**Kick-off: surface guidance for proton treatment rooms**

Proton centres need to see whether a patient lies where the plan says, without extra X-ray dose. We will supply a ceiling-mounted system that projects light patterns onto the skin and measures the surface with cameras. Volume is 50 systems a year.

**Room**
- Concrete soffit 3,860 mm above the floor, varying by ±80 mm and sloping by up to 1.5°. False ceiling at 3,290 mm.
- Four free ceiling places: three round the couch, 1,510, 1,950 and 2,040 mm from the isocentre in plan, and one facing the CT ring. Nozzle and couch move between them.
- The building rules ask for 2,000 mm of headroom.
- Dry air, 18 to 26 °C. The control room supplies 24 V, 65 W for each place.

**Measurement**
- Cover 800 x 800 mm at the isocentre, accurate to 1 mm.
- At least 8 full surfaces a second from the three treatment places.

**Each ceiling unit**
- Aim on site: ±25° sideways, 20 to 50° downward, ±2° about the line of sight. It is then left alone for years.
- Once set, it holds 600 N vertically, 20 N m about the vertical, 35 N m in tilt, 15 N m about the line of sight and 150 N m at the ceiling.
- Optical housing no larger than 700 x 250 x 120 mm. Whole unit no heavier than 25 kg.
- IEC 60601-1 applies. If the mounting of a housing fails, the housing must be caught within 100 mm.
- Whatever needs regular service, and the cable connections of each housing to the room, must be reachable without losing the aim.

**Cost and means**
- Parts and assembly: €45,000 a system.
- We are a medical equipment maker with a small machine shop. There is no budget for hardened tooling, and two fitters with hand tools install a room.

**Design reasoning**

## What a millimetre at two metres demands

The farthest treatment unit looks about 2.1 m to the isocentre. There, 0.1 mrad of creep in any joint moves the view by 0.21 mm, a fifth of the error budget. So the joints must lock metal on metal, and the distance between the cameras must not follow the room's temperature.

The holding loads size the locks. The 150 N m at the ceiling is about 105 N of side push at the head, 1.46 m below the ceiling joint.

## Four separate posts, set by hand

| Choice | Alternative | Why it loses |
|---|---|---|
| One post at each ceiling place | A ring through the treatment places | 2π × 2.04 m = 12.8 m of tube, across the nozzle's space |
| Axes set by hand and locked | Motorised aim | One arcminute of gear play is 0.6 mm at 2.1 m; 16 or more drives for an aim set once |
| Heated aluminium optical bench | Unheated aluminium | 8 K changes the 430 mm baseline by 0.08 mm, or 0.4 mm in depth |
| | Invar bench | Three times the mass, and dearer stock |
| Four like pods | A simpler CT pod | A second set of tools and spares for 50 a year |

The cost aim decides for hand-set axes, aluminium and a single pod design.

## Reaching down from an uneven soffit

A steel ball under the ceiling plate sits in a conical seat in the post flange. Four M12 studs on a 130 mm square draw the two together and level the post by ±2°. At 4 kN a stud, the 150 N m changes a stud's load by at most 150 / (2 × 0.092) = 815 N, along the square's diagonal.

The post is a 60 mm square aluminium profile with 4 mm walls. At its lowest setting 1,100 mm hangs free, and 105 N bends it 1.4 mm at most (I = 471,000 mm⁴ for the plain tube, without its screw ports). A 50 mm tube with the same wall would bend 2.6 mm.

The post slides ±100 mm in a sleeve above the false ceiling. An M8 screw carries it, so nothing drops when the clamps are slack. Four M8 clamp screws then draw it into one corner of the sleeve. At 14 N m each gives 14 / (0.2 × 0.008) = 8.75 kN. With a friction of 0.15 they hold 5.25 kN against the required 600 N.

## Aiming joints that stay put while slack

| Axis | Range | Lock | Holds | Needed |
|---|---|---|---|---|
| Pan | ±30° | two brass-tipped M8 screws on a 78 mm disc | 2 × 3.75 kN × 0.15 × 39 mm = 44 N m | 20 N m |
| Tilt | 15 to 55° | two M6 screws, 28 mm from the axis | 2 × 6.7 kN × 0.15 × 28 mm = 56 N m, if both press with full force | 35 N m |
| Roll | ±3° | two opposed M6 screws at ±33.5 mm | 224 N change on 1.25 kN preload | 15 N m |

The head turns on a 48 mm journal between two PTFE-lined washers. In tilt, two disc springs press the yoke against one cheek, so that friction carries the pod while the fitter aims it. A shim picked at assembly sets the drag.

## A baseline that ignores the room

The lens windows stand 430 mm apart. With a 16 mm lens and 4.9 µm pixels, one pixel of disparity at 2.1 m is 3.1 mm of depth, so a tenth of a pixel is 0.31 mm. A 300 mm baseline would give 0.45 mm.

Cameras and projector share one aluminium bench, held at 40 °C. Three leaves of 1 mm stainless sheet hang it from a spider under the saddle. Two bend along the baseline and one across it, so the bench is located but can grow. Together they pass 16 × 68 × 10⁻⁶ / 0.055 = 0.02 W/K. Closed-cell foam keeps the fans' air off the bench. The mean bench temperature should stay within 0.9 K, or 0.05 mm in depth; this estimate needs a test.

The projector stands on glass-epoxy washers and sheds its heat into a side heat sink. Filtered air enters at the left of the rear cover, passes the fins and leaves through a duct and fan on the right.

## Eleven surfaces a second

Each surface takes three patterns at 100 frames/s, or 30 ms. Three pods firing in turn need 90 ms. One camera then sends 2560 × 2048 × 8 bit × 100 = 4.2 Gbit/s, so each has its own 5GBASE-T link. A 1 Gbit/s link would need 126 ms for three frames. Without buffering, three pods in turn would then give under 3 surfaces a second.

## Pieces for 200 units a year

| Family | Material | Process | What it asks of the shape |
|---|---|---|---|
| Post, sleeve, heat sink | aluminium 6063-T6 | sawn profile | one section over the length, with screw ports in post and sleeve |
| Head, yoke, saddle, bench, camera seats, optical face | aluminium 6061-T6 | milled | round pocket corners; paired bores in line |
| Ceiling plate | steel S235 | laser cut, countersunk | flush stud heads |
| Pan disc, levelling ball | free-cutting steel | turned | journal and thrust face in one chucking |
| Chassis, panels | aluminium 5052-H32 | laser cut, most of them bent | pressed-in nuts |
| Bench leaves | stainless 304 | laser cut, bent | nuts harder than the sheet |
| Shells, rear cover | PC-ABS V0, 3 mm | moulded in aluminium tools | draft, thin ribs |
| Duct, trim collar | ASA, ABS | printed | no tool |
| Foams, gaskets, front pane | foam, rubber, acrylic | cut from sheet | flat outlines |

Cameras, lenses, filters, projectors, fans, M12 connectors and the swaged lanyard are bought.

## Leads and lanyard down the post

Power, two data leads and earth run down the post, with a coil of slack for the height range. They pass the pan disc's 36 mm bore and a split grommet in the rear cover. The bore lets the angled plugs through one after another.

A 3 mm wire lanyard hangs from a pin across the post, so height setting does not change its slack. It ends in a screw link on an eye bolted through the pod's saddle and deck.

## Assembly and service

1. Build the optics on the bench. Plug in the leads with the bench beside the chassis, then hang it on its leaves.
2. Add the optical face, the shells and the yoke.
3. Fit the head to the post, let the leads down through both, slide the post into the sleeve and fit the height screw.
4. On site, anchor the plate, hang the mast, bolt in the pod, hook the lanyard and plug in.
5. Fit the rear cover, aim, lock and calibrate.

The rear cover has two screws. It moves back 8 mm and then down, bringing the filter with it and baring the plugs, while the pod keeps its aim.

## Check against the brief

| Target | Verdict |
|---|---|
| 800 x 800 mm covered | To be tested. Two cameras share about 1,120 x 910 mm at 1.5 m, square to the view. On a level square the nearest pod sees only about 750 mm of the edge next to it, so the other pods must cover those corners. The projector's throw must still be chosen to fill this field |
| 1 mm accuracy | To be tested on a phantom |
| 8 surfaces/s | Camera timing gives 11; with the workstation's processing, to be tested |
| 2,000 mm headroom | Met: 2,040 mm at lowest post, 55° tilt and 3° roll under the nominal soffit; under a lower one the post is set higher |
| ±80 mm, 1.5° soffit | Met: ±100 mm, 2° |
| Aiming ranges | Met: ±30°, 15 to 55°, ±3° |
| Holding loads | Met by calculation for post, pan and roll. Tilt isn't shown: one lock must first bend a cheek to close up to 0.2 mm of play, and the other alone holds 28 N m. The force lost in the cheek and the anchors' hold in the concrete must be worked out, then tested |
| Housing size | Met: 600 x 200 x 98 mm |
| 25 kg a unit | Met by estimate: 21 kg; to be weighed |
| 24 V, 65 W | About 60 W during warm-up; to be tested |
| 18 to 26 °C | To be tested: at 18 °C each half of the bench takes an estimated 9.4 W of its 10 W of heating. If it takes more, the bench needs better insulation |
| Catch within 100 mm, IEC 60601-1 | Open: nothing catches a post that comes off the ceiling (see below). For a pod that comes off its post, about 60 mm and 1.8 kN on a 5 kN rope, estimated; to be tested, as are leakage current and earth path |
| Service without losing aim | Filter and plugs are reached with the pod in place; the aim after refitting the cover is to be tested |
| Two fitters, hand tools | Plate, mast and pod go up separately; to be tried on site |
| €45,000 | Not costed. Served by hand-set axes, one pod design, sawn profiles and aluminium tools |
| No hardened tooling | Open: the shells need none, but the profiles' extrusion dies are hardened steel. The buyer must allow these, or the profiles must give way to stock sections |

Weak spots still open:
- The lanyard secures only the pod. The post relies on its clamps, the height screw and the ends of its slots, and nothing backs up the ceiling joint. Unless the buyer exempts these from the catch, a second lanyard must tie the post to the soffit.
- A clamp washer bears on about 65 mm² beside its slot, or 135 MPa on soft profile. The clamps need a second tightening after settling.
- With the pod square to the post, the pan locks press where only 5.8 mm of disc lies outside a screw hole, and 3.6 mm at the tip's lower edge. This spot must be checked for dents.
- The pan locks stop the swing metal on metal, but against tipping the head still rests on PTFE liners. Their creep must be tested.

design.py (build123d, millimetres) builds the pieces and their assembly, and ends with product, the parts list, where each made piece names the folder of its shop programs. Its other words: bodies: what moves as one, the first standing still; joins: how the copies of a body hold; joints: a tree, each at 0 in the pose drawn; stops: copies that meet at the end of a range; couples: gears, screws, belts and cables; cables: drawn only; order: each copy with the way it comes from, and how far; show: about six seconds of the product at work; stands: false if it is held, hung or bolted down; mounted: what a wall, door or bench holds; yearly: how many are made in a year; spec: the ratings, loads, sizes and flows of such a product; drives: what moves each axis; tools: tool points with their payload. Part 1 of 3:

FILE: design.py
"""Surface guided radiotherapy system: four like ceiling stations, each a structured-light pod on a post.

A station's frame stands on the post's axis, in the top of the head, with y toward the patient.
A pod's frame stands in the pod's middle, with y along the line of sight.
"""
from functools import cache
from math import acos, cos, degrees, radians, sin, tan

from build123d import *


def polar(radius, angle):
    return radius * cos(radians(angle)), radius * sin(radians(angle))


def tand(angle):
    return tan(radians(angle))


def four(x, y):
    return [(x, y), (-x, y), (-x, -y), (x, -y)]


def pairs(*spots):
    return [(side * x, y) for x, y in spots for side in SIDES]


SIDES = (1, -1)
UP = (Align.CENTER, Align.CENTER, Align.MIN)
DOWN = (Align.CENTER, Align.CENTER, Align.MAX)

# Room: the z axis runs through the isocentre, and z = 0 is the headroom under the lowest pod, 2180 above the room's floor.
# Place, heading and tilt of the three treatment pods and of the CT pod.
PAN_HEIGHT = 218.3
STATIONS = [(*polar(distance, bearing), bearing + 90, tilt) for distance, bearing, tilt in ((1950, 227, 27), (1510, 1, 24), (2040, 110, 25))]
STATIONS += [(-1430, 1615, 50, 25)]

# Ranges of the axes
LEVEL_RANGE, HEIGHT_RANGE, PAN_RANGE, ROLL_RANGE = 2, 100, 30, 3
TILT_MIN, TILT_MAX = 15, 55

# Screws: clearance hole; heads as diameter, height and key, sunk heads as diameter and key
PITCH = {3: 0.5, 4: 0.7, 5: 0.8, 6: 1, 8: 1.25, 12: 1.75}
CLEAR = {3: 3.4, 4: 4.5, 5: 5.5, 6: 6.6, 8: 9, 12: 14}
CAP_HEAD = {3: (5.5, 3, 2.5), 4: (7, 4, 3), 8: (13, 8, 6)}
BUTTON_HEAD = {3: (5.7, 1.65, 2), 4: (7.6, 2.2, 2.5), 5: (9.5, 2.75, 3), 6: (10.5, 3.3, 4), 8: (14, 4.4, 5)}
SUNK_HEAD = {4: (8.96, 2.5), 6: (13.44, 4), 12: (26.88, 8)}
SINK = {4: 9, 6: 13.5, 12: 27}
CLINCH = {3: (4.2, 6.3, 1.5), 4: (5.4, 7.9, 2), 6: (8.7, 11, 4)}  # hole, body, height
WASHER_T, THIN_NUT, DOWEL_PRESS, LEAD_IN = 1.6, 4, 0.03, 0.5
# Tightening in N m: stud jam nuts 30, levelling nuts 10 (free-running, 4 kN a stud; each is then held while its lock nut is drawn to 20), height clamps and lug screws 14,
# disc screws 5, pan locks 6, tilt locks 8 (class 10.9), tilt pivot bolts 12, roll trim screws 1.5, shell screws 1 (on their sleeves), other screws in or on plastic 0.3.
# Medium thread lock goes only where metal meets metal: disc screws, pivot bolts, saddle, bench and optics.
# It cracks PC-ABS, ASA and acrylic, so the shell pillars and the shell, wing, face and fan screws have a dry polyamide patch instead.

# Post and trim collar
POST, POST_WALL, POST_R = 60, 4, 8
POST_FOOT = 1
POST_LENGTH = 1200
POST_PORT_AT, POST_PORT_R, POST_THREAD = 21.5, 4.5, 18  # screw ports in the profile's corners
CLAMP_Z, CLAMP_PITCH = 1150, 50  # two clamp screws on each of two neighbouring faces draw the post into a corner of the sleeve
NUT_BAR = (8, 20, 76)
# The safety lanyard hangs on a pin across the post, and so rises and falls with the pod. The pin lies in two nut bars, between the post's wall and the height lug.
# For a new lanyard the lug comes off and the pin is pushed out through the sleeve's slots, while the mast hangs and the clamps are tight
TETHER_PIN, TETHER_HOLE, TETHER_AT = (8, 55), 8.5, 12.5
TETHER_Z = CLAMP_Z + TETHER_AT - (TETHER_HOLE - TETHER_PIN[0]) / 2
COLLAR, COLLAR_H, COLLAR_Z, COLLAR_GAP, COLLAR_SCREW = 88, 12, 880, 1, 37  # at the false ceiling

# Sleeve, flange and ceiling plate, above the false ceiling
SLEEVE, SLEEVE_PLAY, SLEEVE_FOOT, SLEEVE_LENGTH = 72, 2, 1000, 425  # the play takes up both profiles' widths, twist and bow to EN 755-9
LOBE, LOBE_AT, LOBE_R, PORT_THREAD = 16, 36, 4, 22
SLEEVE_TOP = SLEEVE_FOOT + SLEEVE_LENGTH
HATCH, HATCH_Z, HATCH_SCREWS = (34, 94), 1362, (22.5, 43)
SOCKET_PANEL, TOP_SOCKETS, TOP_EARTH, ROOM_EARTH = (54, 110), ((-7, 1397), (7, 1373), (-7, 1349)), (10, 1323), (-8, 1323)
FLANGE, FLANGE_T, FLANGE_R, FLANGE_BORE, SEAT_DEPTH = 170, 12, 20, 48, 8
STUD_AT, STUD_HOLE, STUD_LENGTH, SWIVEL_T, STUD_NUT = 65, 15.5, 70, 8, 10.8
STUD_WASHER = (35, 13, 5)  # DIN 6340: it keeps the jam nut off the thread's run-out under the stud's head
BALL_R, BALL_D, BALL_NECK, BALL_TIP = 40, 70, 8, 34  # neck and tip lie this far under the ball's centre
BALL_Z = SLEEVE_TOP + FLANGE_T - SEAT_DEPTH - FLANGE_BORE / 2 + BALL_R / sin(radians(45))
PLATE, PLATE_T, ANCHOR_AT, PLATE_Z = 300, 8, 120, BALL_Z - BALL_NECK

# Height screw: an M8 rod hangs from the flange and carries the post by a lug, so that nothing drops when the clamps are slack.
# It hangs by a castle nut, which sets its play in sixths of a turn and is pinned through the rod. The two nuts under the flange and the two at its foot
# are locked on the bare rod, a spanner from each side. It is turned from below, by those at its foot; the lug's slot in the sleeve ends the travel
JACK_AT, JACK_LENGTH, JACK_PLAY = (-50, 15), 450, 0.2
CASTLE_H, CASTLE_SLOT, JACK_PIN, JACK_PIN_Z, JACK_END = 9.5, (2.5, 3), (2, 12), 8, 3  # DIN 935
LUG_FOOT, LUG_BOSS, LUG_ARM, LUG_SLOT, LUG_SLOT_R = (76, 15, 7), (20, 28), (23, 8), 20, 3.5

# Pan joint: the head turns between two PTFE-lined washers, which a ring nut draws against the disc until the bare head drags with 5 N m (1 kN).
# The locks carry no weight: they press on the disc's rim from the head's rear corners, where a key reaches them at every aim
DISC_D, DISC_SUNK, SPIGOT_D, DISC_BORE, PLAY, THRUST_D, THRUST_T = 78, 12, 48, 36, 0.05, 74, 2
PILOT, DISC_SCREW_SINK = (50, 5), (10, 3)
PAN_THREAD, PAN_NUT, PAN_RELIEF, PAN_NUT_PINS, PAN_NUT_PIN_D = (45, 1), (68, 6), (43.4, 2), 29, 4.2
PAN_LOCK_ANGLES, PAN_LOCK_Z, PAN_LOCK_TIP, PAN_LOCK_L = (225, 315), -5.5, (5, 1.5), 10
PAN_PIN_Z, PAN_PIN_REACH, PAN_GAP_Z = -5, DISC_D / 2 + 3, -8
DISC_FOOT = THRUST_T - DISC_SUNK

# Head
HEAD, HEAD_H, HEAD_R, CHEEK = 84, 42, 18, 10
TILT_Y, TILT_Z, NOSE_R, LUG_R = 40, -40, 40, 14
WEB_Z, CAVITY_D, FORK_R, FORK_FLARE = -18, 75, 10.5, (7, 10)
NOTCH_Z, NOTCH_Y, NOTCH_R = -25, -23, 8  # so deep that the rear cover comes off at the steepest tilt
# Each tilt pivot is a steel bush that an M8 bolt holds in a bored seat of the yoke: 7.5 kN on its end are 160 MPa
BUSH_D, BUSH_BORE, BUSH_FLANGE, BUSH_EDGE, PIVOT_SEAT, CHEEK_FLOOR = 12, 8.4, (18, 1.5), 0.3, 3, 3.5
# Two disc springs in series under one bush's flange draw the yoke against that cheek. There they stand at half their travel, 0.6 from flat, and press with 2.75 kN:
# it drags with 8 N m against the pod's 5 nose-down, and with 6 if all sizes stray by 0.2. The shim is picked at assembly, in steps of 0.1, for 7.5 to 9 N m
SPRING_D, SPRING_T, SPRING_FREE, SPRING_FITTED, SHIM_T = 23, 1.5, 2.1, 1.75, 0.5
LOCK_R, LOCK_ANGLE, LOCK_SUNK, LOCK_RECESS = 28, 35, 4, 14
PAN_NUT_TOP = WEB_Z - THRUST_T
SPIGOT_END = PAN_NUT_TOP - PAN_NUT[1]

# Yoke and saddle, in the pod's frame
AXIS_Y, AXIS_Z = -75, 66
YOKE_DROP, YOKE_TOP, YOKE_FRONT, YOKE_SLANT, YOKE_EDGE = 15.8, 96, 68, 26, 4
TONGUE_PLAY = 0.1
YOKE_FOOT, TONGUE = AXIS_Z - YOKE_DROP, HEAD - 2 * CHEEK - 2 * TONGUE_PLAY
YOKE_FORK, YOKE_FORK_Y, YOKE_POCKET, YOKE_POCKET_TOP = 38, -34, (50, 48), 84
PIVOT_D, PIVOT_HEAD = 10, 16  # the roll pin
ROLL_PIN, ROLL_PIN_PLAY, ROLL_SCREW_X, ROLL_SCREW_L = 80, 0.3, 33.5, 20
SADDLE_Y, SADDLE_T, RIB, RIB_TOP = (-57, 68), 9, 20, 78
SADDLE_SCREWS, SADDLE_DOWELS = pairs((30, -40), (30, 60)), [(15, -32), (15, 52)]  # four M6 on 100 x 60
POD_EYE_AT = (0, -46)  # the lanyard's eye stands in the yoke's fork, in the plane of the pull, and is bolted through saddle, deck and connector panel
EYE_D, EYE_T, EYE_HOLE, EYE_COLLAR, EYE_SHANK, EYE_THREAD = 16, 5, 8, 3, 26, 15
PIVOT_BORE, TILT_BORE = PIVOT_D + 0.02, BUSH_D + 0.02
SPRING_SEAT_X = HEAD / 2 - CHEEK + CHEEK_FLOOR
BUSH_X = SPRING_SEAT_X + SHIM_T + 2 * SPRING_FITTED
BUSH_L = BUSH_X - TONGUE / 2 + PIVOT_SEAT
PIVOT_SINKS = {1: (SPRING_D + 1, HEAD / 2 - SPRING_SEAT_X), -1: (BUSH_FLANGE[0] + 1, HEAD / 2 - BUSH_X + 0.4)}

# Pod's skin
POD_DEPTH, SHELL_H, WALL, DRAFT = 200, 90, 3, 2.5
FRONT_HALF, FLAT_HALF, FLARE, BEVEL, BEVEL_R = 299.5, 249, 15, 30, (12, 8)
SHELL_FRONT, UPPER_BACK, LOWER_BACK, UPPER_FLAT_BACK = 97, -88, -52, 237
COVER_GAP, COVER_CORNER, COVER_EDGE = 0.3, 15, 11
COVER_LIPS = ((-84, 48.5, 1, 37), (-46, -49, -8, -36))  # top and bottom: y and z of the lip, its slope, z of the wing's root
WING_Y, WING_R, WING_SCREW = 19, 29, (34, 9)
VENT, VENT_PITCH, VENT_COUNT, VENT_X, VENT_Z = (4, 13), 7, 8, (114, 182), (17, -11)
FACE_SEAT, FACE_PROUD, FACE_EDGE, FACE_GAP = 93, 0.5, 1.5, 0.3
PANE, PANE_GAP = (548, 56), 0.6
PANE_T, TAPE_T = 1.5, 0.5
BASELINE, APERTURE, LAMP, LAMP_X = 430, 38, (70, 16), -94
WINDOW_X = (-BASELINE / 2, 0, BASELINE / 2)
# The boot sits in a slanted recess of the rear cover's top edge, which stays under the post's bore at every tilt.
# It points at the bore, so that the 6 mm leads bend by R 25 (four diameters, as Cat 6A asks) or more from one stop to the other.
BOOT, BOOT_LIP, BOOT_AT, BOOT_SLANT = (36, 14, 4), 2, (-91.5, 40.5), 45
BOOT_LEADS, PLUG_LEAN = ((0, 0, 6), (9.5, 0, 6), (-9.5, 0, 6), (4.7, 3.3, 3)), 10  # the data plugs lean toward the boot
BOOT_NOTCH = (50, -81)  # in the upper shell, whose edge keeps the boot in the cover
COVER_BACK = 8  # the rear cover is drawn back so far, and then comes down

# Inside the pod
SHELL_SCREWS, SHELL_PILLAR, SHELL_BOSS = pairs((110, 76), (185, -38), (60, -38)), 70, 11
SHELL_SINK, SHELL_SLEEVE, INSERT_HOLE, ROOT_R = (9, 2), (6, 4), 5.6, 0.8
WING_INSERT = 3.9  # set from inside, so that the screw draws its flange against the wall
FACE_SCREWS = pairs((158, 16), (158, -16))
GLASS_D, GLASS_T, GASKET_T, GLASS_SEAT, GLASS_SUNK = 46, 2, 1, 46.5, 3.6
RETAINER_D, RETAINER_T, RETAINER_SCREW_R, BAFFLE = 66, 1.5, 28.5, (48, 32, 10)
SHEET, BEND_R = 2, 2
DECK_TOP, DECK_HALF, DECK_NOTCH = 39, 215, (100, -60)
DECK_UNDER = DECK_TOP - SHEET
FRONT_FLANGE, FRONT_WINDOW, FRONT_FOOT = (44, 176), (80, 28), -26
BACK_FLANGE, BACK_FOOT = (70, DECK_HALF), -33
FAN, FAN_T, FAN_HOLES, FAN_BORE = 60, 15, 25, 57
# Air leaves on the right and enters on the left, where the flange stands further in: 11 of free room behind the filter serve all of its slots.
EXHAUST, INTAKE = SIDES
DECK_BACK, FAN_X = {EXHAUST: -88, INTAKE: -81}, {EXHAUST: 120, INTAKE: -145}
FAN_Y = {side: y + SHEET + GASKET_T for side, y in DECK_BACK.items()}
AIR_FRAME, AIR_FRAME_X, AIR_RIB = (134, 60), 145, (1.8, 4.8)  # ribs in the rear cover: each presses a foam seal, and one holds the filter
FILTER_T, FILTER_GRIP, SEAL_T = 5, 0.4, {EXHAUST: 6, INTAKE: 15}
PANEL_Y, PANEL_HALF, PANEL_FOOT, PANEL_TOE = -59, 42, -29, -30
POD_SOCKETS, EARTH_AT, TIE_HOLE = [(x, -18) for x in (0, 21, -21)], (30, 12), (35, -21.9)
BENCH_HALF, BENCH_Y, BENCH_TOP, BENCH_T, BENCH_POCKET = 252, (-28, 68), -28, 10, 7
# The bench hangs on three folded leaves of stainless sheet, which pass next to no heat. The two pillars give way along the baseline and the stay across it,
# so that the bench is held in all six directions and still grows freely. Each has its width, the pitch of its screws, and the places and turns of its copies.
LEAF_T, LEAF_FOOT, LEAF_HOLE = 1, 12, 6.5
LEAVES = {"Bench pillar": (18, 9, [(side * 165, 59, side * 90) for side in SIDES]), "Bench stay": (32, 22, [(0, -20, 0)])}
SPIDER_HALF, SPIDER_W, SPIDER_T, SPIDER_TAIL, DRIVER_HOLE = 175, 20, 10, (42, 16), 10
SPIDER_FOOT = DECK_UNDER - SPIDER_T
OPTIC_Y, TOE_IN, CAMERA, CAMERA_L, LENS_L, FILTER_L, MOUNT_L = 84.5, 6, 29, 55, 45, 6, 10
CAMERA_Y = -(FILTER_L + LENS_L + MOUNT_L + CAMERA_L / 2)
SEAT, SEAT_T = (52, 42), -BENCH_TOP - CAMERA / 2
CAMERA_SCREWS, SEAT_SCREWS, SEAT_DOWELS, SEAT_SENSORS = pairs((10, -11)) + [(0, 11)], pairs((20, -8)), pairs((20, 13)), pairs((20, 2.5))
ENGINE_HALF, ENGINE_Y, ENGINE_TOP = 50, (-8, 58), 24
ENGINE_SCREWS, ENGINE_DOWELS = pairs((40, 2), (40, 48)), pairs((40, 25))
# The projector stands on four insulating washers with stainless screws: 0.3 W/K to the bench, against 1 W/K through its heat sink.
ENGINE_SPACER, ENGINE_GAP, ENGINE_THREAD = (10, 3), 2, 10
ENGINE_FOOT = BENCH_TOP + ENGINE_GAP
SPACER_FOOT = ENGINE_FOOT - ENGINE_SPACER[1]
SINK_BASE, FIN, FIN_T, FIN_PITCH, FINS, PAD_T = 6, 36, 2, 8, 7, 0.5
SINK_H, SINK_L = (FINS - 1) * FIN_PITCH + FIN_T, ENGINE_Y[1] - ENGINE_Y[0]
SINK_AT, SINK_SCREWS = (ENGINE_HALF + PAD_T, sum(ENGINE_Y) / 2, -1), four(24, 20)
SINK_KEY_ROOM = 12
DUCT_WALL, DUCT_FLANGE, DUCT_NECK = 2, 8, 2
# Closed-cell foam keeps the fans' air off the bench: a blanket on its top, and a skirt that covers its rear edge and shuts the gap under it.
# Each half loses 0.65 W/K and has a loop of its own: 8 W on the bench and 2 W on the camera, where the heat is lost, and a thermistor on the camera's seat.
# At 40 C it takes 2.5 W in a room of 26 C with the projector at work, and 9.4 W at 18 C with the projector idle; the bench's mean moves by 0.9 K between the two.
FOAM_T, FOAM_GAP, BLANKET_HALF, BLANKET_FRONT, BLANKET_DUCT, SKIRT = 4, 1, 194, 71, (97, 122), (480, 13)
BENCH_HEATER, BENCH_HEATER_AT, HEATER_TABS = (44, 40, 0.3), (142, 25), ((158, 41), (150, 10))
CLIP_X, CLIP_Y, CLIP_W, CLIP_FOOT = (-70, 128), 58, 12, 9
BOARD_T, BOARD_HOLE, BOARD_EDGE, BOARD_CORNER, STANDOFF = 1.6, 3.2, 5, 2, 8
BOARD_Z, JACK_H = DECK_TOP - STANDOFF, 6
# Boards: middle under the deck, size, and the place of each plug in the pod
BOARDS = {
    "Power board": ((-123, 8), (110, 80), {"J4": (-145, -25), "J5": (-129, -25), "J2": (-114, -25), "J1": (-92, -25),
                                          "J6": (-156, 41), "J9": (-141, 41), "J7": (-126, 41), "J8": (-112, 41), "J3": (-95, 41)}),
    "Pattern controller": ((143, 21), (70, 56), {"J2": (131, 42), "J1": (154, 42), "J3": (128, 0), "J5": (143, 0), "J4": (158, 0)}),
    "LED driver": ((184, -64), (56, 38), {"J1": (173, -51), "J3": (184, -51), "J2": (195, -51)}),
}


def flank(y):
    """Half width of the shells at their seam."""
    return FRONT_HALF - (SHELL_FRONT - y) * tand(FLARE)


def core(d):
    return {3: 2.5, 4: 3.3, 5: 4.2, 6: 5, 8: 6.8}[d]


def corner_holes(size):
    return four(size[0] / 2 - BOARD_EDGE, size[1] / 2 - BOARD_EDGE)


def board_screws():
    return [(x + u, y + v) for (x, y), size, _ in BOARDS.values() for u, v in corner_holes(size)]


def camera_place(side):
    """The middle of a camera's underside lies under this origin."""
    return Pos(side * BASELINE / 2, OPTIC_Y, 0) * Rot(0, 0, side * TOE_IN) * Pos(0, CAMERA_Y, 0)


def leaf_places(name):
    return [Pos(x, y, BENCH_TOP) * Rot(0, 0, turn) for x, y, turn in LEAVES[name][2]]


def leaf_screws(*names):
    return [tuple((place * Pos(side * LEAVES[name][1] / 2, 0)).position)[:2] for name in names or LEAVES for place in leaf_places(name) for side in SIDES]


def under_cameras(spots):
    return [tuple((camera_place(side) * Pos(*spot)).position)[:2] for side in SIDES for spot in spots]


def retainer_screws(x=0):
    return [(x + u, v) for u, v in (polar(RETAINER_SCREW_R, a) for a in (0, 120, 240))]


def side_plane(x):
    """Across x, drawn in y and z."""
    return Plane.YZ.offset(x)


def front_plane(y):
    """Across y, drawn in x and z; its normal points to -y."""
    return Plane.XZ.offset(-y)


def wing_screw_plane(side, proud):
    """Square to a flank, at the screw of the rear cover's wing."""
    out = Vector(side * cos(radians(FLARE)), -sin(radians(FLARE)), 0)
    return Plane(Vector(side * flank(WING_SCREW[0]), *WING_SCREW) + out * proud, x_dir=(0, 0, 1), z_dir=out)


def arc_slot(centre, radius, middle, travel, width, screw=6):
    """A slot whose ends stop its screw after travel degrees."""
    sweep = travel - degrees((CLEAR[screw] - screw) / radius)
    with BuildSketch() as slot:
        with BuildLine(mode=Mode.PRIVATE) as path:
            CenterArc(centre, radius, middle - sweep / 2, sweep)
        SlotArc(path.edges()[0], width)
    return slot.sketch


# ---------------------------------------------------------------- ceiling mount and post

def ceiling_plate_sketch():
    with BuildSketch() as blank:
        RectangleRounded(PLATE, PLATE, 15)
        with Locations(four(ANCHOR_AT, ANCHOR_AT)):
            Circle(CLEAR[12] / 2, mode=Mode.SUBTRACT)
    return blank.sketch


def make_ceiling_plate():
    with BuildPart() as plate:
        extrude(ceiling_plate_sketch(), PLATE_T)
        with Locations(Plane.XY.offset(PLATE_T)):
            with Locations(four(STUD_AT, STUD_AT)):
                CounterSinkHole(CLEAR[12] / 2, SINK[12] / 2, counter_sink_angle=90)
            CounterSinkHole(CLEAR[6] / 2, SINK[6] / 2, counter_sink_angle=90)
    return plate.part


def ball_depth(radius):
    return BALL_R * sin(acos(radius / BALL_R))


def make_levelling_ball():
    tip = ball_depth(BALL_TIP)
    with BuildPart() as ball:
        with BuildSketch(Plane.XZ):
            with BuildLine():
                Polyline((tip, -BALL_TIP), (0, -BALL_TIP), (0, -BALL_NECK), (BALL_D / 2, -BALL_NECK), (BALL_D / 2, -ball_depth(BALL_D / 2)))
                RadiusArc((BALL_D / 2, -ball_depth(BALL_D / 2)), (tip, -BALL_TIP), BALL_R)
            make_face()
        revolve(axis=Axis.Z)
        Hole(6 / 2)
    return ball.part


def make_post_flange():
    with BuildPart() as flange:
        with BuildSketch():
            RectangleRounded(FLANGE, FLANGE, FLANGE_R)
        extrude(amount=FLANGE_T)
        with Locations(Plane.XY.offset(FLANGE_T)):
            CounterSinkHole(FLANGE_BORE / 2, FLANGE_BORE / 2 + SEAT_DEPTH, counter_sink_angle=90)
            with Locations(four(STUD_AT, STUD_AT)):
                Hole(STUD_HOLE / 2)
            with Locations(*four(LOBE_AT, LOBE_AT), JACK_AT):
                Hole(CLEAR[8] / 2)
    return flange.part


def sleeve_section():
    with BuildSketch() as section:
        Rectangle(SLEEVE, SLEEVE)
        with Locations(four(LOBE_AT, LOBE_AT)):
            RectangleRounded(LOBE, LOBE, LOBE_R)
            Circle(core(8) / 2, mode=Mode.SUBTRACT)
        with Locations((PLAY - SLEEVE_PLAY / 2, PLAY - SLEEVE_PLAY / 2)):
            RectangleRounded(POST + SLEEVE_PLAY, POST + SLEEVE_PLAY, POST_R - 2, mode=Mode.SUBTRACT)
    return section.sketch


STOP_SLOT = 2 * HEIGHT_RANGE + LUG_FOOT[0]
CLAMP_SLOT = 2 * HEIGHT_RANGE + CLAMP_PITCH + 12


def make_sleeve():
    with BuildPart() as sleeve:
        extrude(sleeve_section(), SLEEVE_LENGTH)
        chamfer(sleeve.faces().sort_by(Axis.Z)[0].inner_wires().sort_by(SortBy.LENGTH)[-1].edges(), 2 * LEAD_IN)
        for plane, reach in ((Plane.YZ, SLEEVE), (Plane.XZ, -SLEEVE)):
            with BuildSketch(plane):
                with Locations((0, CLAMP_Z - SLEEVE_FOOT)):
                    SlotOverall(CLAMP_SLOT, CLEAR[8], rotation=90)
            extrude(amount=reach, mode=Mode.SUBTRACT)
        with BuildSketch(Plane.YZ):
            with Locations((0, CLAMP_Z - SLEEVE_FOOT)):
                RectangleRounded(LUG_SLOT, STOP_SLOT, LUG_SLOT_R)
        extrude(amount=-SLEEVE, mode=Mode.SUBTRACT)
        with BuildSketch(Plane.XZ):
            with Locations((0, HATCH_Z - SLEEVE_FOOT)):
                RectangleRounded(*HATCH, 6)
                with Locations(four(*HATCH_SCREWS)):
                    Circle(3 / 2)
        extrude(amount=SLEEVE, mode=Mode.SUBTRACT)
        with Locations([(x, y, SLEEVE_LENGTH) for x, y in four(LOBE_AT, LOBE_AT)]):
            Hole(8 / 2, PORT_THREAD)
    return sleeve.part


def make_socket_panel():
    with BuildPart() as panel:
        with BuildSketch():
            RectangleRounded(*SOCKET_PANEL, 4)
            with Locations(four(*HATCH_SCREWS)):
                Circle(CLEAR[3] / 2, mode=Mode.SUBTRACT)
            with Locations([(x, z - HATCH_Z) for x, z in TOP_SOCKETS]):
                Circle(12.2 / 2, mode=Mode.SUBTRACT)  # M12 panel sockets, IEC 61076-2
            with Locations([(x, z - HATCH_Z) for x, z in (TOP_EARTH, ROOM_EARTH)]):
                Circle(4 / 2, mode=Mode.SUBTRACT)
        extrude(amount=SHEET)
    return panel.part


def post_faces():
    """The four outer faces, as planes at the post's foot: +x, +y, -x, -y."""
    return [Plane((*polar(POST / 2, a), 0), x_dir=(0, 0, 1), z_dir=(*polar(1, a), 0)) for a in (0, 90, 180, 270)]


def post_holes():
    """Face, height, diameter and countersink of each hole: three faces have a nut bar behind them. The tether pin goes in under the lug, and is pushed out from the far side."""
    faces = post_faces()
    bars = [(face, *hole) for face in faces[:3] for hole in ((CLAMP_Z, CLEAR[4], SINK[4]), *[(CLAMP_Z + side * CLAMP_PITCH / 2, CLEAR[8], None) for side in SIDES])]
    return bars + [(face, CLAMP_Z + TETHER_AT, d, None) for face, d in ((faces[2], CLEAR[8]), (faces[0], CLEAR[4]))]


POST_PORTS = four(POST_PORT_AT, POST_PORT_AT)


def post_section():
    with BuildSketch() as section:
        RectangleRounded(POST, POST, POST_R)
        RectangleRounded(POST - 2 * POST_WALL, POST - 2 * POST_WALL, POST_R - POST_WALL, mode=Mode.SUBTRACT)
        with Locations(four(POST_PORT_AT + 1.5, POST_PORT_AT + 1.5)):
            RectangleRounded(2 * POST_PORT_R + 3, 2 * POST_PORT_R + 3, POST_PORT_R)
        with Locations(POST_PORTS):
            Circle(core(5) / 2, mode=Mode.SUBTRACT)
    return section.sketch


def make_post():
    with BuildPart() as post:
        extrude(post_section(), POST_LENGTH)
        with Locations([Plane((x, y, 0), z_dir=(0, 0, -1)) for x, y in POST_PORTS]):
            Hole(5 / 2, POST_THREAD)
        for face, z, d, sink in post_holes():
            with Locations(face), Locations((z - POST_FOOT, 0)):
                if sink:
                    CounterSinkHole(d / 2, sink / 2, 2 * POST_WALL, 90)
                else:
                    Hole(d / 2, 2 * POST_WALL)
    return post.part


def make_nut_bar():
    thick, wide, long = NUT_BAR
    with BuildPart() as bar:
        Box(long, wide, thick, align=DOWN)
        Hole(4 / 2)
        with Locations(pairs((CLAMP_PITCH / 2, 0))):
            Hole(8 / 2)
        with Locations(pairs((TETHER_AT, 0))):
            Hole(TETHER_HOLE / 2)
    return bar.part


LUG_THREAD_AT = (JACK_AT[1], -JACK_AT[0] - POST / 2)


def make_height_lug():
    """Lies on the post with x along it; its arm reaches round to the height screw, which so leaves the lug's own screws free."""
    (long, wide, thick), (boss, high), (reach, under) = LUG_FOOT, LUG_BOSS, LUG_ARM
    with BuildPart() as lug:
        with BuildSketch():
            RectangleRounded(long, wide, 2)
        extrude(amount=thick)
        with BuildSketch(Plane.YZ):
            Polygon((-wide / 2, 0), (wide / 2, 0), (wide / 2, under), (reach, under), (reach, high), (-wide / 2, high), align=None)
        extrude(amount=boss / 2, both=True)
        with Locations(pairs((CLAMP_PITCH / 2, 0))):
            Hole(CLEAR[8] / 2)
        with Locations(Plane.YZ), Locations(LUG_THREAD_AT):
            Hole(8 / 2)
    return lug.part


def make_trim_collar():
    with BuildPart() as half:
        with BuildSketch():
            RectangleRounded(COLLAR, COLLAR, 14)
        extrude(amount=COLLAR_H)
        chamfer(half.edges().group_by(Axis.Z)[0], 2)
        with BuildSketch():
            RectangleRounded(POST, POST, POST_R)
            with Locations((0, COLLAR_GAP / 2 - COLLAR / 2)):
                Rectangle(2 * COLLAR, COLLAR)
        extrude(amount=COLLAR_H, mode=Mode.SUBTRACT)
        with Locations(front_plane(COLLAR_GAP / 2)), Locations((-COLLAR_SCREW, COLLAR_H / 2)):
            Hole(2.3 / 2, 11)
        with Locations(Plane((COLLAR_SCREW, COLLAR / 2, COLLAR_H / 2), z_dir=(0, 1, 0))):
            CounterBoreHole(CLEAR[3] / 2, 6.6 / 2, COLLAR / 2 - 6)
    return half.part


# ---------------------------------------------------------------- aiming head

def radial_plane(radius, angle, z):
    """Faces away from the post's axis."""
    return Plane((*polar(radius, angle), z), x_dir=(0, 0, 1), z_dir=(*polar(1, angle), 0))


JOURNAL_END, PILOT_TOP = PAN_NUT_TOP + THRUST_T / 2, POST_FOOT + PILOT[1]


def make_pan_disc():
    bore, thread, relief, journal, rim, pilot = (d / 2 for d in (DISC_BORE, PAN_THREAD[0], PAN_RELIEF[0], SPIGOT_D - PLAY, DISC_D, PILOT[0]))
    with BuildPart() as disc:
        with BuildSketch(Plane.XZ):
            Polygon((bore, SPIGOT_END + 2), (bore + 2, SPIGOT_END), (thread - 0.7, SPIGOT_END), (thread, SPIGOT_END + 0.7), (thread, JOURNAL_END - PAN_RELIEF[1]),
                    (relief, JOURNAL_END - PAN_RELIEF[1]), (relief, JOURNAL_END), (journal - LEAD_IN, JOURNAL_END), (journal, JOURNAL_END + LEAD_IN), (journal, DISC_FOOT),
                    (rim, DISC_FOOT), (rim, POST_FOOT), (pilot, POST_FOOT), (pilot, PILOT_TOP - 1), (pilot - 1, PILOT_TOP), (bore + 2, PILOT_TOP), (bore, PILOT_TOP - 2), align=None)
        revolve(axis=Axis.Z)
        with Locations([Plane((x, y, DISC_FOOT), z_dir=(0, 0, -1)) for x, y in POST_PORTS]):
            CounterBoreHole(CLEAR[5] / 2, DISC_SCREW_SINK[0] / 2, DISC_SCREW_SINK[1])
        with Locations(radial_plane(rim, 90, PAN_PIN_Z)):
            Hole((4 - DOWEL_PRESS) / 2, rim - bore + 1)
    return disc.part


PAN_NUT_GRUBS = (90, 210, 330)  # the set screw goes into the hole that comes to face the fork


def make_pan_nut():
    across, high = PAN_NUT
    with BuildPart() as part:
        Cylinder(across / 2, high, align=DOWN)
        Hole(PAN_THREAD[0] / 2)
        with Locations(pairs((PAN_NUT_PINS, 0))):
            Hole(PAN_NUT_PIN_D / 2)  # for a pin spanner
        with Locations([radial_plane(across / 2, a, -high / 2) for a in PAN_NUT_GRUBS]):
            Hole(3 / 2, across / 4)
    return part.part


def fork_flare():
    """The cheeks open toward their tips, and lead the yoke in."""
    inner, start, run = HEAD / 2 - CHEEK, TILT_Y + NOSE_R - FORK_FLARE[0], 3 * FORK_FLARE[0]
    with BuildSketch() as flare:
        Polygon(*pairs((inner, start))[::-1], *pairs((inner + run * tand(FORK_FLARE[1]), start + run)), align=None)
    return flare.sketch


def head_plan():
    front = TILT_Y + NOSE_R
    with BuildSketch() as plan:
        with Locations((0, (front - HEAD / 2) / 2)):
            Rectangle(HEAD, front + HEAD / 2)
        fillet(plan.vertices().group_by(Axis.Y)[0], HEAD_R)
        with Locations((0, front)):
            RectangleRounded(HEAD - 2 * CHEEK, 2 * NOSE_R, FORK_R, mode=Mode.SUBTRACT)
        add(fork_flare(), mode=Mode.SUBTRACT)
    return plan.sketch


def head_side():
    """The cheeks clear the pod's back from one end of the tilt to the other, also with the rear cover drawn back."""
    axis = Vector(TILT_Y, TILT_Z)
    fore, aft = axis + Vector(polar(LUG_R, -90 - TILT_MIN)), axis + Vector(polar(LUG_R, -90 - TILT_MAX))
    chin = fore + Vector(polar(NOSE_R * sin(acos(LUG_R / NOSE_R)), -TILT_MIN))
    notch = (aft.X - (NOTCH_Z - aft.Y) / tand(TILT_MAX), NOTCH_Z)
    heel = (NOTCH_Y + (NOTCH_Z + HEAD_H) / tand(90 - TILT_MAX), NOTCH_Z)
    with BuildSketch() as side:
        with BuildLine():
            FilletPolyline(tuple(aft)[:2], notch, heel, (NOTCH_Y, -HEAD_H), radius=NOTCH_R)
            Polyline((NOTCH_Y, -HEAD_H), (-HEAD / 2, -HEAD_H), (-HEAD / 2, 0), (TILT_Y, 0))
            RadiusArc((TILT_Y, 0), chin, NOSE_R)
            Line(chin, fore)
            RadiusArc(fore, aft, LUG_R)
        make_face()
    return side.sketch


PAN_GAP = 2 * ((PAN_PIN_REACH - 0.4) * sin(radians(PAN_RANGE)) + 4 / 2 * cos(radians(PAN_RANGE)))  # its sides stop the disc's pin
HEAD_CORNER = (HEAD / 2 - HEAD_R) / cos(radians(45)) + HEAD_R


def tilt_slot(width):
    return arc_slot((TILT_Y, TILT_Z), LOCK_R, LOCK_ANGLE - (TILT_MIN + TILT_MAX) / 2, TILT_MAX - TILT_MIN, width)


def make_head():
    with BuildPart() as head:
        extrude(head_plan(), -2 * HEAD_H)
        extrude(Plane.YZ * head_side(), HEAD, both=True, mode=Mode.INTERSECT)
        with BuildSketch(Plane.XY.offset(WEB_Z)):
            Circle(CAVITY_D / 2)
            Rectangle(HEAD - 2 * CHEEK, HEAD + NOSE_R, align=(Align.CENTER, Align.MIN))
        extrude(amount=-2 * HEAD_H, mode=Mode.SUBTRACT)
        Hole(DISC_D / 2 + 0.3, DISC_SUNK)
        with Locations((0, 0, -DISC_SUNK)):
            CounterSinkHole(SPIGOT_D / 2, SPIGOT_D / 2 + LEAD_IN, counter_sink_angle=90)
        with BuildSketch():
            Rectangle(PAN_GAP, TILT_Y + FORK_R, align=(Align.CENTER, Align.MIN))
        extrude(amount=PAN_GAP_Z, mode=Mode.SUBTRACT)
        with Locations([radial_plane(HEAD_CORNER, a, PAN_LOCK_Z) for a in PAN_LOCK_ANGLES]):
            Hole(8 / 2, HEAD_R)
        for side, (across, sunk) in PIVOT_SINKS.items():
            with Locations(Plane((side * HEAD / 2, TILT_Y, TILT_Z), z_dir=(side, 0, 0))):
                Hole(across / 2, sunk)
                with Locations((0, 0, -sunk)):
                    CounterSinkHole(TILT_BORE / 2, TILT_BORE / 2 + LEAD_IN, CHEEK - sunk, 90)
            for width, depth in ((CLEAR[6], CHEEK), (LOCK_RECESS, LOCK_SUNK)):
                extrude(side_plane(side * HEAD / 2) * tilt_slot(width), depth, dir=(-side, 0, 0), mode=Mode.SUBTRACT)
    return head.part


BUSH_JOURNAL = BUSH_D - 0.03


def make_pivot_bush():
    """Its flange bears on z = 0, with the journal toward -z."""
    across, thick = BUSH_FLANGE
    with BuildPart() as bush:
        Cylinder(BUSH_JOURNAL / 2, BUSH_L, align=DOWN)
        chamfer(bush.edges().group_by(Axis.Z)[0], BUSH_EDGE)
        Cylinder(across / 2, thick, align=UP)
        Hole(BUSH_BORE / 2)
    return bush.part


LOCK_AT = tuple(Vector(AXIS_Y, AXIS_Z) + Vector(polar(LOCK_R, LOCK_ANGLE)))[:2]
YOKE_BROW = YOKE_FRONT - (YOKE_TOP - YOKE_FOOT) * tand(YOKE_SLANT)
YOKE_RAMP, ROLL_PIN_Y = 32, YOKE_FORK_Y + ROLL_PIN - ROLL_PIN_PLAY


def yoke_side():
    neck = Vector(AXIS_Y, AXIS_Z) + Vector(polar(YOKE_DROP, 90 + YOKE_RAMP))
    crest = (neck.X + (YOKE_TOP - neck.Y) / tand(YOKE_RAMP), YOKE_TOP)
    with BuildSketch() as side:
        with BuildLine():
            FilletPolyline(tuple(neck)[:2], crest, (YOKE_BROW, YOKE_TOP), (YOKE_FRONT, YOKE_FOOT), radius=8)
            Line((YOKE_FRONT, YOKE_FOOT), (AXIS_Y, YOKE_FOOT))
            ThreePointArc((AXIS_Y, YOKE_FOOT), (AXIS_Y - YOKE_DROP, AXIS_Z), neck)
        make_face()
    return side.sketch


def yoke_fork():
    with BuildSketch() as fork:
        with Locations((0, YOKE_FORK_Y - 40)):
            RectangleRounded(YOKE_FORK, 80, 7.5)
    return fork.sketch


def make_yoke():
    with BuildPart() as yoke:
        extrude(Plane.YZ * yoke_side(), HEAD / 2, both=True)
        fillet([e for e in yoke.edges() if abs(e.center().X) > HEAD / 2 - 1 and e.center().Z > YOKE_FOOT + 1], YOKE_EDGE)
        for side in SIDES:
            with Locations(Plane((side * HEAD / 2, AXIS_Y, AXIS_Z), z_dir=(side, 0, 0))):
                Hole(NOSE_R + 1, (HEAD - TONGUE) / 2)
                with Locations((0, 0, (TONGUE - HEAD) / 2)):
                    CounterSinkHole(TILT_BORE / 2, TILT_BORE / 2 + LEAD_IN, PIVOT_SEAT, 90)
        extrude(yoke_fork(), YOKE_TOP, mode=Mode.SUBTRACT)
        with BuildSketch():
            RectangleRounded(*YOKE_POCKET, 7.5)
        extrude(amount=YOKE_POCKET_TOP, mode=Mode.SUBTRACT)
        with Locations(Plane.YZ):
            with Locations((AXIS_Y, AXIS_Z)):
                Hole(8 / 2)
            with Locations(LOCK_AT):
                Hole(6 / 2)
        with Locations([(side * ROLL_SCREW_X, 0, YOKE_TOP) for side in SIDES]):
            CounterBoreHole(6 / 2, 7 / 2, YOKE_TOP - AXIS_Z)
        with Locations(Plane((0, ROLL_PIN_Y, AXIS_Z), z_dir=(0, 1, 0))):
            Cylinder(PIVOT_HEAD / 2 + 0.5, YOKE_FRONT - ROLL_PIN_Y, align=UP, mode=Mode.SUBTRACT)
            CounterSinkHole(PIVOT_BORE / 2, PIVOT_BORE / 2 + LEAD_IN, ROLL_PIN, 90)
    return yoke.part


RIB_LENGTH, SADDLE_RELIEF = YOKE_POCKET[1] - 0.2, (8, 2.5)


def make_saddle():
    top = DECK_TOP + SADDLE_T
    with BuildPart() as saddle:
        with BuildSketch(Plane.XY.offset(DECK_TOP)):
            with Locations((0, sum(SADDLE_Y) / 2)):
                RectangleRounded(HEAD, SADDLE_Y[1] - SADDLE_Y[0], 4)
        extrude(amount=SADDLE_T)
        with BuildSketch(Plane.XY.offset(top)):
            RectangleRounded(RIB, RIB_LENGTH, 2)
        extrude(amount=RIB_TOP - top)
        chamfer(saddle.edges().group_by(Axis.Z)[-1], 1)
        with Locations(Plane((0, RIB_LENGTH / 2, AXIS_Z), z_dir=(0, 1, 0))):
            CounterSinkHole(PIVOT_BORE / 2, PIVOT_BORE / 2 + LEAD_IN, RIB_LENGTH, 90)
        with Locations(Plane.XY.offset(top)):
            with Locations(SADDLE_SCREWS):
                CounterSinkHole(CLEAR[6] / 2, SINK[6] / 2, counter_sink_angle=90)
            with Locations(SADDLE_DOWELS):
                Hole((5 - DOWEL_PRESS) / 2)
            with Locations(POD_EYE_AT):
                Hole(CLEAR[8] / 2)
        with Locations([Plane((x, y, DECK_TOP), z_dir=(0, 0, -1)) for x, y in leaf_screws("Bench stay")]):
            Hole(SADDLE_RELIEF[0] / 2, SADDLE_RELIEF[1])
    return saddle.part


EYE_Z, EYE_TIP = EYE_D / 2, 4
EYE_TOP = EYE_Z + EYE_D / 2 * sin(acos(EYE_TIP / EYE_D))


def make_pod_eye_bolt():
    """Its collar bears on z = 0; the eye is a ball's end with two flats."""
    with BuildPart() as bolt:
        with BuildSketch(Plane.XZ):
            with BuildLine():
                Polyline((EYE_TIP / 2, EYE_TOP), (0, EYE_TOP), (0, -EYE_SHANK), (8 / 2 - 0.8, -EYE_SHANK), (8 / 2, 0.8 - EYE_SHANK), (8 / 2, 0), (EYE_D / 2, 0), (EYE_D / 2, EYE_Z))
                RadiusArc((EYE_D / 2, EYE_Z), (EYE_TIP / 2, EYE_TOP), -EYE_D / 2)
            make_face()
        revolve(axis=Axis.Z)
        with Locations([(side * (EYE_T + EYE_D) / 2, 0, EYE_COLLAR) for side in SIDES]):
            Box(EYE_D, 2 * EYE_D, EYE_D, align=UP, mode=Mode.SUBTRACT)
        with Locations(Plane.YZ), Locations((0, EYE_Z)):
            Hole(EYE_HOLE / 2)
    return bolt.part


# ---------------------------------------------------------------- pod's skin

def shell_body(back, flat_back, inset=0):
    """Half of the pod's skin, or with an inset the room under it, which runs past both ends."""
    top, less = SHELL_H / 2 - inset, inset / cos(radians(FLARE))
    ends = (back - inset / 2, SHELL_FRONT + inset / 2)
    with BuildPart() as body:
        with BuildSketch():
            Polygon(*[(flank(y) - less, y) for y in ends], *[(less - flank(y), y) for y in ends[::-1]], align=None)
        extrude(amount=top, taper=DRAFT)
        for side in SIDES:
            crease = Vector(side * (FLAT_HALF - flat_back), SHELL_FRONT - back, 0)
            out = crease.cross(Vector(side * cos(radians(BEVEL)), 0, -sin(radians(BEVEL)))) * -side
            split(bisect_by=Plane((side * FLAT_HALF, SHELL_FRONT, SHELL_H / 2), z_dir=out).offset(-inset), keep=Keep.BOTTOM)
        for level, radius in zip((-1, 0), BEVEL_R):
            creases = body.edges().filter_by(lambda e: e.length > POD_DEPTH / 2 and abs(e.center().X) > FLAT_HALF / 2 and e.center().Z > 1)
            fillet(creases.group_by(Axis.Z)[level], radius - inset)
    return body.part


def moulded_upper_shell():
    top = SHELL_H / 2
    with BuildPart() as shell:
        add(shell_body(UPPER_BACK, UPPER_FLAT_BACK))
        add(shell_body(UPPER_BACK, UPPER_FLAT_BACK, WALL), mode=Mode.SUBTRACT)
        with BuildSketch(Plane.XY.offset(top - WALL)):
            with Locations(SHELL_SCREWS):
                Circle(13 / 2)
        extrude(amount=DECK_TOP - top + WALL, taper=DRAFT)
        fillet(shell.edges(Select.LAST).group_by(Axis.Z)[-1], ROOT_R)
        with Locations([(x, y, top) for x, y in SHELL_SCREWS]):
            CounterBoreHole((SHELL_SLEEVE[0] + 0.3) / 2, SHELL_SINK[0] / 2, SHELL_SINK[1])
        with BuildSketch(Plane.XY.offset(top)):
            with Locations((0, sum(SADDLE_Y) / 2)):
                RectangleRounded(HEAD + 2, SADDLE_Y[1] - SADDLE_Y[0] + 2, 5)
            with Locations((0, BOOT_NOTCH[1])):
                RectangleRounded(BOOT_NOTCH[0], 2 * (BOOT_NOTCH[1] - UPPER_BACK), 2, align=(Align.CENTER, Align.MAX))
        extrude(amount=-WALL, mode=Mode.SUBTRACT)
    return shell.part


def make_upper_shell():
    with BuildPart() as shell:
        add(moulded_upper_shell())
        with Locations([wing_screw_plane(side, 1) for side in SIDES]):
            Hole(INSERT_HOLE / 2, 8)
    return shell.part


SHELL_BOSS_Z = DECK_UNDER - SHELL_PILLAR


def make_lower_shell():
    floor = WALL - SHELL_H / 2
    with BuildPart() as shell:
        add(shell_body(LOWER_BACK, FLAT_HALF), rotation=(0, 180, 0))
        add(shell_body(LOWER_BACK, FLAT_HALF, WALL), rotation=(0, 180, 0), mode=Mode.SUBTRACT)
        with BuildSketch(Plane.XY.offset(floor)):
            with Locations(SHELL_SCREWS):
                Circle(SHELL_BOSS / 2)
        extrude(amount=SHELL_BOSS_Z - floor, taper=1)
        fillet(shell.edges(Select.LAST).group_by(Axis.Z)[0], ROOT_R)
        with BuildSketch(Plane.XY.offset(floor)):
            with Locations([(0, y) for y in (-20, 20, 60)]):
                SlotOverall(2 * FLAT_HALF - 20, 1.7)
        extrude(amount=2.5, taper=DRAFT)
        fillet(shell.edges(Select.LAST).group_by(Axis.Z)[0], ROOT_R)
        with Locations([(x, y, SHELL_BOSS_Z) for x, y in SHELL_SCREWS]):
            Hole(INSERT_HOLE / 2, 9.5)
    return shell.part


BOOT_SEAT = Plane((0, *BOOT_AT), x_dir=(1, 0, 0), z_dir=(0, *polar(1, 90 + BOOT_SLANT)))


def cover_body(inset=0):
    """The rear cover before its wings are cut out, or with an inset the room inside."""
    back, front = inset - POD_DEPTH / 2, WING_Y + WING_R + 5 + inset
    more = (COVER_GAP + WALL - inset) / cos(radians(FLARE))
    top, foot = ([(y, z - side * inset + (y - lip) * tand(slope)) for y in (back - 1, front + 1)] for side, (lip, z, slope, _) in zip(SIDES, COVER_LIPS))
    with BuildPart() as body:
        with BuildSketch() as plan:
            Polygon((-flank(back) - more, back), (flank(back) + more, back), (flank(front) + more, front), (-flank(front) - more, front), align=None)
            fillet(plan.vertices().group_by(Axis.Y)[0], COVER_CORNER - inset)
        extrude(amount=SHELL_H, both=True)
        with BuildSketch(Plane.YZ):
            Polygon(*foot, *top[::-1], align=None)
        extrude(amount=2 * FRONT_HALF, both=True, mode=Mode.INTERSECT)
        fillet([e for e in body.edges() if abs(e.center().Z) > WING_R and e.center().Y < front - 1], COVER_EDGE - inset)
        with BuildSketch(BOOT_SEAT.offset(-inset)):
            Rectangle(BOOT[0] + 2 * (BOOT_LIP + 0.5 + inset), 3 * BOOT[1])
        extrude(amount=BOOT[1], taper=-DRAFT, mode=Mode.SUBTRACT)
    return body.part


def cover_side():
    """All that lies behind the cover's lips and within its wings."""
    with BuildSketch() as side:
        with BuildLine():
            tips = []
            for s, (lip, _, _, root) in zip(SIDES, COVER_LIPS):
                reach = Vector(lip - WING_Y, root)
                y, z = polar(WING_R, degrees(acos(reach.X / reach.length) - acos(WING_R / reach.length)))
                tips.append((WING_Y + y, s * z))
                FilletPolyline(tips[-1], (lip, root), (lip, s * SHELL_H), radius=6)
                Polyline((lip, s * SHELL_H), (-POD_DEPTH, s * SHELL_H), (-POD_DEPTH, 0))
            ThreePointArc(tips[0], (WING_Y + WING_R, 0), tips[1])
        make_face()
    return side.sketch


def air_frame(grow):
    """Length, height and corner radius of an air frame's middle line, grown all round."""
    return AIR_FRAME[0] + 2 * grow, AIR_FRAME[1] + 2 * grow, 5 + grow


def moulded_rear_cover():
    with BuildPart() as cover:
        add(cover_body())
        add(cover_body(WALL), mode=Mode.SUBTRACT)
        extrude(Plane.YZ * cover_side(), 2 * FRONT_HALF, both=True, mode=Mode.INTERSECT)
        with BuildSketch(front_plane(WALL - POD_DEPTH / 2)), Locations(pairs((AIR_FRAME_X, 0))):
            RectangleRounded(*air_frame(AIR_RIB[0] / 2))
            RectangleRounded(*air_frame(-AIR_RIB[0] / 2), mode=Mode.SUBTRACT)
        extrude(amount=-AIR_RIB[1], taper=1)
        fillet(cover.edges(Select.LAST).group_by(Axis.Y)[0], ROOT_R / 2)
        with BuildSketch(front_plane(-POD_DEPTH / 2)):
            with Locations(pairs(*((x, z) for x in VENT_X for z in VENT_Z))), GridLocations(VENT_PITCH, 0, VENT_COUNT, 1):
                RectangleRounded(*VENT, 1.5)
        extrude(amount=-WALL, mode=Mode.SUBTRACT)
        with BuildSketch(BOOT_SEAT), Locations((0, BOOT[1] / 2)):
            RectangleRounded(BOOT[0], 2 * BOOT[1], BOOT[2])
        extrude(amount=-WALL, mode=Mode.SUBTRACT)
    return cover.part


def make_rear_cover():
    with BuildPart() as cover:
        add(moulded_rear_cover())
        with Locations([wing_screw_plane(side, 2 * WALL) for side in SIDES]):
            Hole(CLEAR[4] / 2, 3 * WALL)
    return cover.part


def face_outline(grow, y=SHELL_FRONT):
    """The shells' section at y, grown all round."""
    half, top, flat = flank(y) + grow, SHELL_H / 2 + grow, FLAT_HALF + grow * tand(BEVEL / 2)
    quarter = [(half, top - (half - flat) * tand(BEVEL)), (flat, top)]
    upper = quarter + [(-x, z) for x, z in quarter[::-1]]
    with BuildSketch() as outline:
        Polygon(*upper, *[(-x, -z) for x, z in upper], align=None)
        fillet([v for v in outline.vertices() if abs(v.Y) > top - 0.1], BEVEL_R[0] + grow)
        fillet([v for v in outline.vertices() if abs(v.X) > half - 0.1], BEVEL_R[1] + grow)
    return outline.sketch


def face_spigot():
    return face_outline(-WALL - FACE_GAP, FACE_SEAT - WALL)


PANE_Y, FACE_STEP = POD_DEPTH / 2 - PANE_T - TAPE_T, SHELL_FRONT + FACE_GAP


def make_optical_face():
    with BuildPart() as face:
        extrude(front_plane(FACE_STEP) * face_outline(FACE_PROUD), POD_DEPTH / 2 - FACE_STEP, dir=(0, 1, 0))
        fillet(face.edges().group_by(Axis.Y)[-1], FACE_EDGE)
        extrude(front_plane(FACE_SEAT) * face_spigot(), FACE_STEP - FACE_SEAT, dir=(0, 1, 0))
        with BuildSketch(front_plane(PANE_Y)):
            SlotOverall(PANE[0] + 2 * PANE_GAP, PANE[1] + 2 * PANE_GAP)
        extrude(amount=-PANE_T - TAPE_T, mode=Mode.SUBTRACT)
        with BuildSketch(front_plane(FACE_SEAT)):
            with Locations((LAMP_X, 0)):
                RectangleRounded(LAMP[0] + 0.4, LAMP[1] + 0.4, 4)
        extrude(amount=FACE_SEAT - PANE_Y, mode=Mode.SUBTRACT)
        with Locations(front_plane(FACE_SEAT)):
            with Locations([(x, 0) for x in WINDOW_X]):
                Hole(GLASS_SEAT / 2, GLASS_SUNK)
                chamfer(face.edges(Select.LAST).filter_by(GeomType.CIRCLE).group_by(Axis.Y)[0], LEAD_IN)
                Hole(APERTURE / 2)
            with Locations([spot for x in WINDOW_X for spot in retainer_screws(x)]):
                Hole(3 / 2)
            with Locations(FACE_SCREWS):
                Hole(CLEAR[3] / 2)
    return face.part

def pane_sketch():
    with BuildSketch() as pane:
        SlotOverall(*PANE)
        with Locations([(x, 0) for x in WINDOW_X]):
            Circle(APERTURE / 2 + 1, mode=Mode.SUBTRACT)
        with Locations(FACE_SCREWS):
            Circle(7.5 / 2, mode=Mode.SUBTRACT)
        with Locations((LAMP_X, 0)):
            RectangleRounded(LAMP[0] + 1, LAMP[1] + 1, 4, mode=Mode.SUBTRACT)
    return pane.sketch


def make_front_pane():
    with BuildPart() as pane:
        extrude(pane_sketch(), PANE_T)
    return pane.part


def make_pane_tape():
    with BuildPart() as tape:
        extrude(pane_sketch(), TAPE_T)
    return tape.part


# ---------------------------------------------------------------- inside the pod

def ring(outside, bore, thick):
    with BuildPart() as part:
        with BuildSketch():
            Circle(outside / 2)
            Circle(bore / 2, mode=Mode.SUBTRACT)
        extrude(amount=thick)
    return part.part


def make_window_gasket():
    return ring(GLASS_D, APERTURE + 1, GASKET_T)


def make_light_baffle():
    return ring(*BAFFLE)


def make_window_retainer():
    with BuildPart() as retainer:
        add(ring(RETAINER_D, APERTURE, RETAINER_T))
        with Locations(retainer_screws()):
            Hole(CLEAR[3] / 2)
    return retainer.part


BEND_OUT = BEND_R + SHEET
DECK_FRONT = FACE_SEAT - BEND_OUT


def span(x0, x1, y0, y1):
    return [(x0, y0), (x1, y0), (x1, y1), (x0, y1)]


def bend_section(y, way):
    """A bend that turns the deck down at y, toward +y or -y."""
    with BuildSketch() as section:
        with Locations((y, DECK_TOP - BEND_OUT)):
            Circle(BEND_OUT)
            Circle(BEND_R, mode=Mode.SUBTRACT)
            Rectangle(BEND_OUT, BEND_OUT, align=(Align.MIN if way > 0 else Align.MAX, Align.MIN), mode=Mode.INTERSECT)
    return section.sketch


def deck_sketch():
    with BuildSketch() as deck:
        for side, back in DECK_BACK.items():
            Polygon(*span(*sorted((0, side * DECK_HALF)), back + BEND_OUT, DECK_FRONT), align=None)
        fillet([v for v in deck.vertices().group_by(Axis.Y)[-1] if abs(v.X) > 1], 5)
        with Locations((0, DECK_NOTCH[1] - 20)):
            RectangleRounded(DECK_NOTCH[0], 40, 6, mode=Mode.SUBTRACT)
        for spots, d in ((SADDLE_SCREWS, CLEAR[6]), (SHELL_SCREWS, CLEAR[4]), (leaf_screws(), CLEAR[3]), (board_screws(), CLINCH[3][0]), (SADDLE_DOWELS[:1], 5.2), ([POD_EYE_AT], CLEAR[8])):
            with Locations(spots):
                Circle(d / 2, mode=Mode.SUBTRACT)
        with Locations(SADDLE_DOWELS[1]):
            SlotOverall(7, 5.2, rotation=90, mode=Mode.SUBTRACT)
    return deck.sketch


def front_flanges():
    """In x and z: they carry the optical face, and the status lamp looks through one."""
    with BuildSketch() as flanges:
        for side in SIDES:
            Polygon(*span(*sorted(side * x for x in FRONT_FLANGE), FRONT_FOOT, DECK_TOP - BEND_OUT), align=None)
        fillet(flanges.vertices().group_by(Axis.Y)[0], 4)
        with Locations(pairs((LAMP_X, 0))):
            RectangleRounded(*FRONT_WINDOW, 4, mode=Mode.SUBTRACT)
        with Locations(FACE_SCREWS):
            Circle(CLINCH[3][0] / 2, mode=Mode.SUBTRACT)
    return flanges.sketch


def back_flange(side):
    """In x and z: it carries a fan."""
    with BuildSketch() as flange:
        Polygon(*span(*sorted(side * x for x in BACK_FLANGE), BACK_FOOT, DECK_TOP - BEND_OUT), align=None)
        fillet(flange.vertices().group_by(Axis.Y)[0], 4)
        with Locations((FAN_X[side], 0)):
            Circle(FAN_BORE / 2, mode=Mode.SUBTRACT)
            with Locations(four(FAN_HOLES, FAN_HOLES)):
                Circle(CLEAR[3] / 2, mode=Mode.SUBTRACT)
    return flange.sketch


def make_chassis():
    with BuildPart() as chassis:
        extrude(Plane.XY.offset(DECK_UNDER) * deck_sketch(), SHEET, dir=(0, 0, 1))
        for side, back in DECK_BACK.items():
            for y, way, (x0, x1) in ((back + BEND_OUT, -1, BACK_FLANGE), (DECK_FRONT, 1, FRONT_FLANGE)):
                extrude(side_plane(side * x0) * bend_section(y, way), x1 - x0, dir=(side, 0, 0))
            extrude(front_plane(back) * back_flange(side), SHEET, dir=(0, 1, 0))
        extrude(front_plane(FACE_SEAT) * front_flanges(), SHEET, dir=(0, -1, 0))
    return chassis.part


def panel_foot():
    with BuildSketch() as foot:
        Polygon(*span(-PANEL_HALF, PANEL_HALF, PANEL_Y + BEND_OUT, PANEL_TOE), align=None)
        fillet(foot.vertices().group_by(Axis.Y)[-1], 4)
        with Locations(SADDLE_SCREWS[:2]):
            Circle(CLINCH[6][0] / 2, mode=Mode.SUBTRACT)
        with Locations(POD_EYE_AT):
            Circle(CLEAR[8] / 2, mode=Mode.SUBTRACT)
    return foot.sketch


def panel_wall():
    with BuildSketch() as wall:
        Polygon(*span(-PANEL_HALF, PANEL_HALF, PANEL_FOOT, DECK_UNDER - BEND_OUT), align=None)
        fillet(wall.vertices().group_by(Axis.Y)[0], 4)
        for spots, d in ((POD_SOCKETS, 12.2), ([EARTH_AT], 4), (pairs(TIE_HOLE), 5)):  # M12 panel sockets, IEC 61076-2
            with Locations(spots):
                Circle(d / 2, mode=Mode.SUBTRACT)
    return wall.sketch


def make_connector_panel():
    with BuildPart() as panel:
        extrude(Plane.XY.offset(DECK_UNDER) * panel_foot(), SHEET, dir=(0, 0, -1))
        extrude(Pos(0, 0, -SHEET) * Plane.YZ.location * bend_section(PANEL_Y + BEND_OUT, -1), PANEL_HALF, both=True)
        extrude(front_plane(PANEL_Y) * panel_wall(), SHEET, dir=(0, 1, 0))
    return panel.part


def spider_outline():
    with BuildSketch() as outline:
        front = SADDLE_SCREWS[2][1]
        with Locations((0, front)):
            Rectangle(2 * SPIDER_HALF, SPIDER_W)
        Polygon(*span(-SPIDER_W / 2, SPIDER_W / 2, BENCH_Y[0], front), align=None)
        with Locations((0, BENCH_Y[0])):
            Rectangle(*SPIDER_TAIL, align=(Align.CENTER, Align.MIN))
        fillet(outline.vertices(), 5)
    return outline.sketch


def make_spider():
    """Stiffens the deck, and carries the optical bench's three leaves straight from the saddle."""
    with BuildPart() as spider:
        extrude(spider_outline(), SPIDER_T, dir=(0, 0, 1))
        for spots, d in ((leaf_screws(), CLEAR[3]), (SADDLE_SCREWS[2:], 6)):
            with Locations(spots):
                Hole(d / 2)
    return spider.part


BENCH_FOOT = BENCH_TOP - BENCH_T
DRIVER_HOLES = board_screws()[:8]  # the boards over the bench are changed without moving the optics
BENCH_SINKS, SPACER_SEAT = {3: (6.5, 3.5), 4: (8, 4.5)}, (ENGINE_SPACER[0] + 0.3, BENCH_TOP - SPACER_FOOT)
BENCH_SCREWS = {3: leaf_screws(), 4: ENGINE_SCREWS}
BENCH_POCKETS = [(spot, (44, 76)) for spot in pairs((77, 20), (128, 20))] + [((0, 25), (56, 66))]


def bench_outline():
    with BuildSketch() as outline:
        with Locations((0, sum(BENCH_Y) / 2)):
            RectangleRounded(2 * BENCH_HALF, BENCH_Y[1] - BENCH_Y[0], 10)
    return outline.sketch
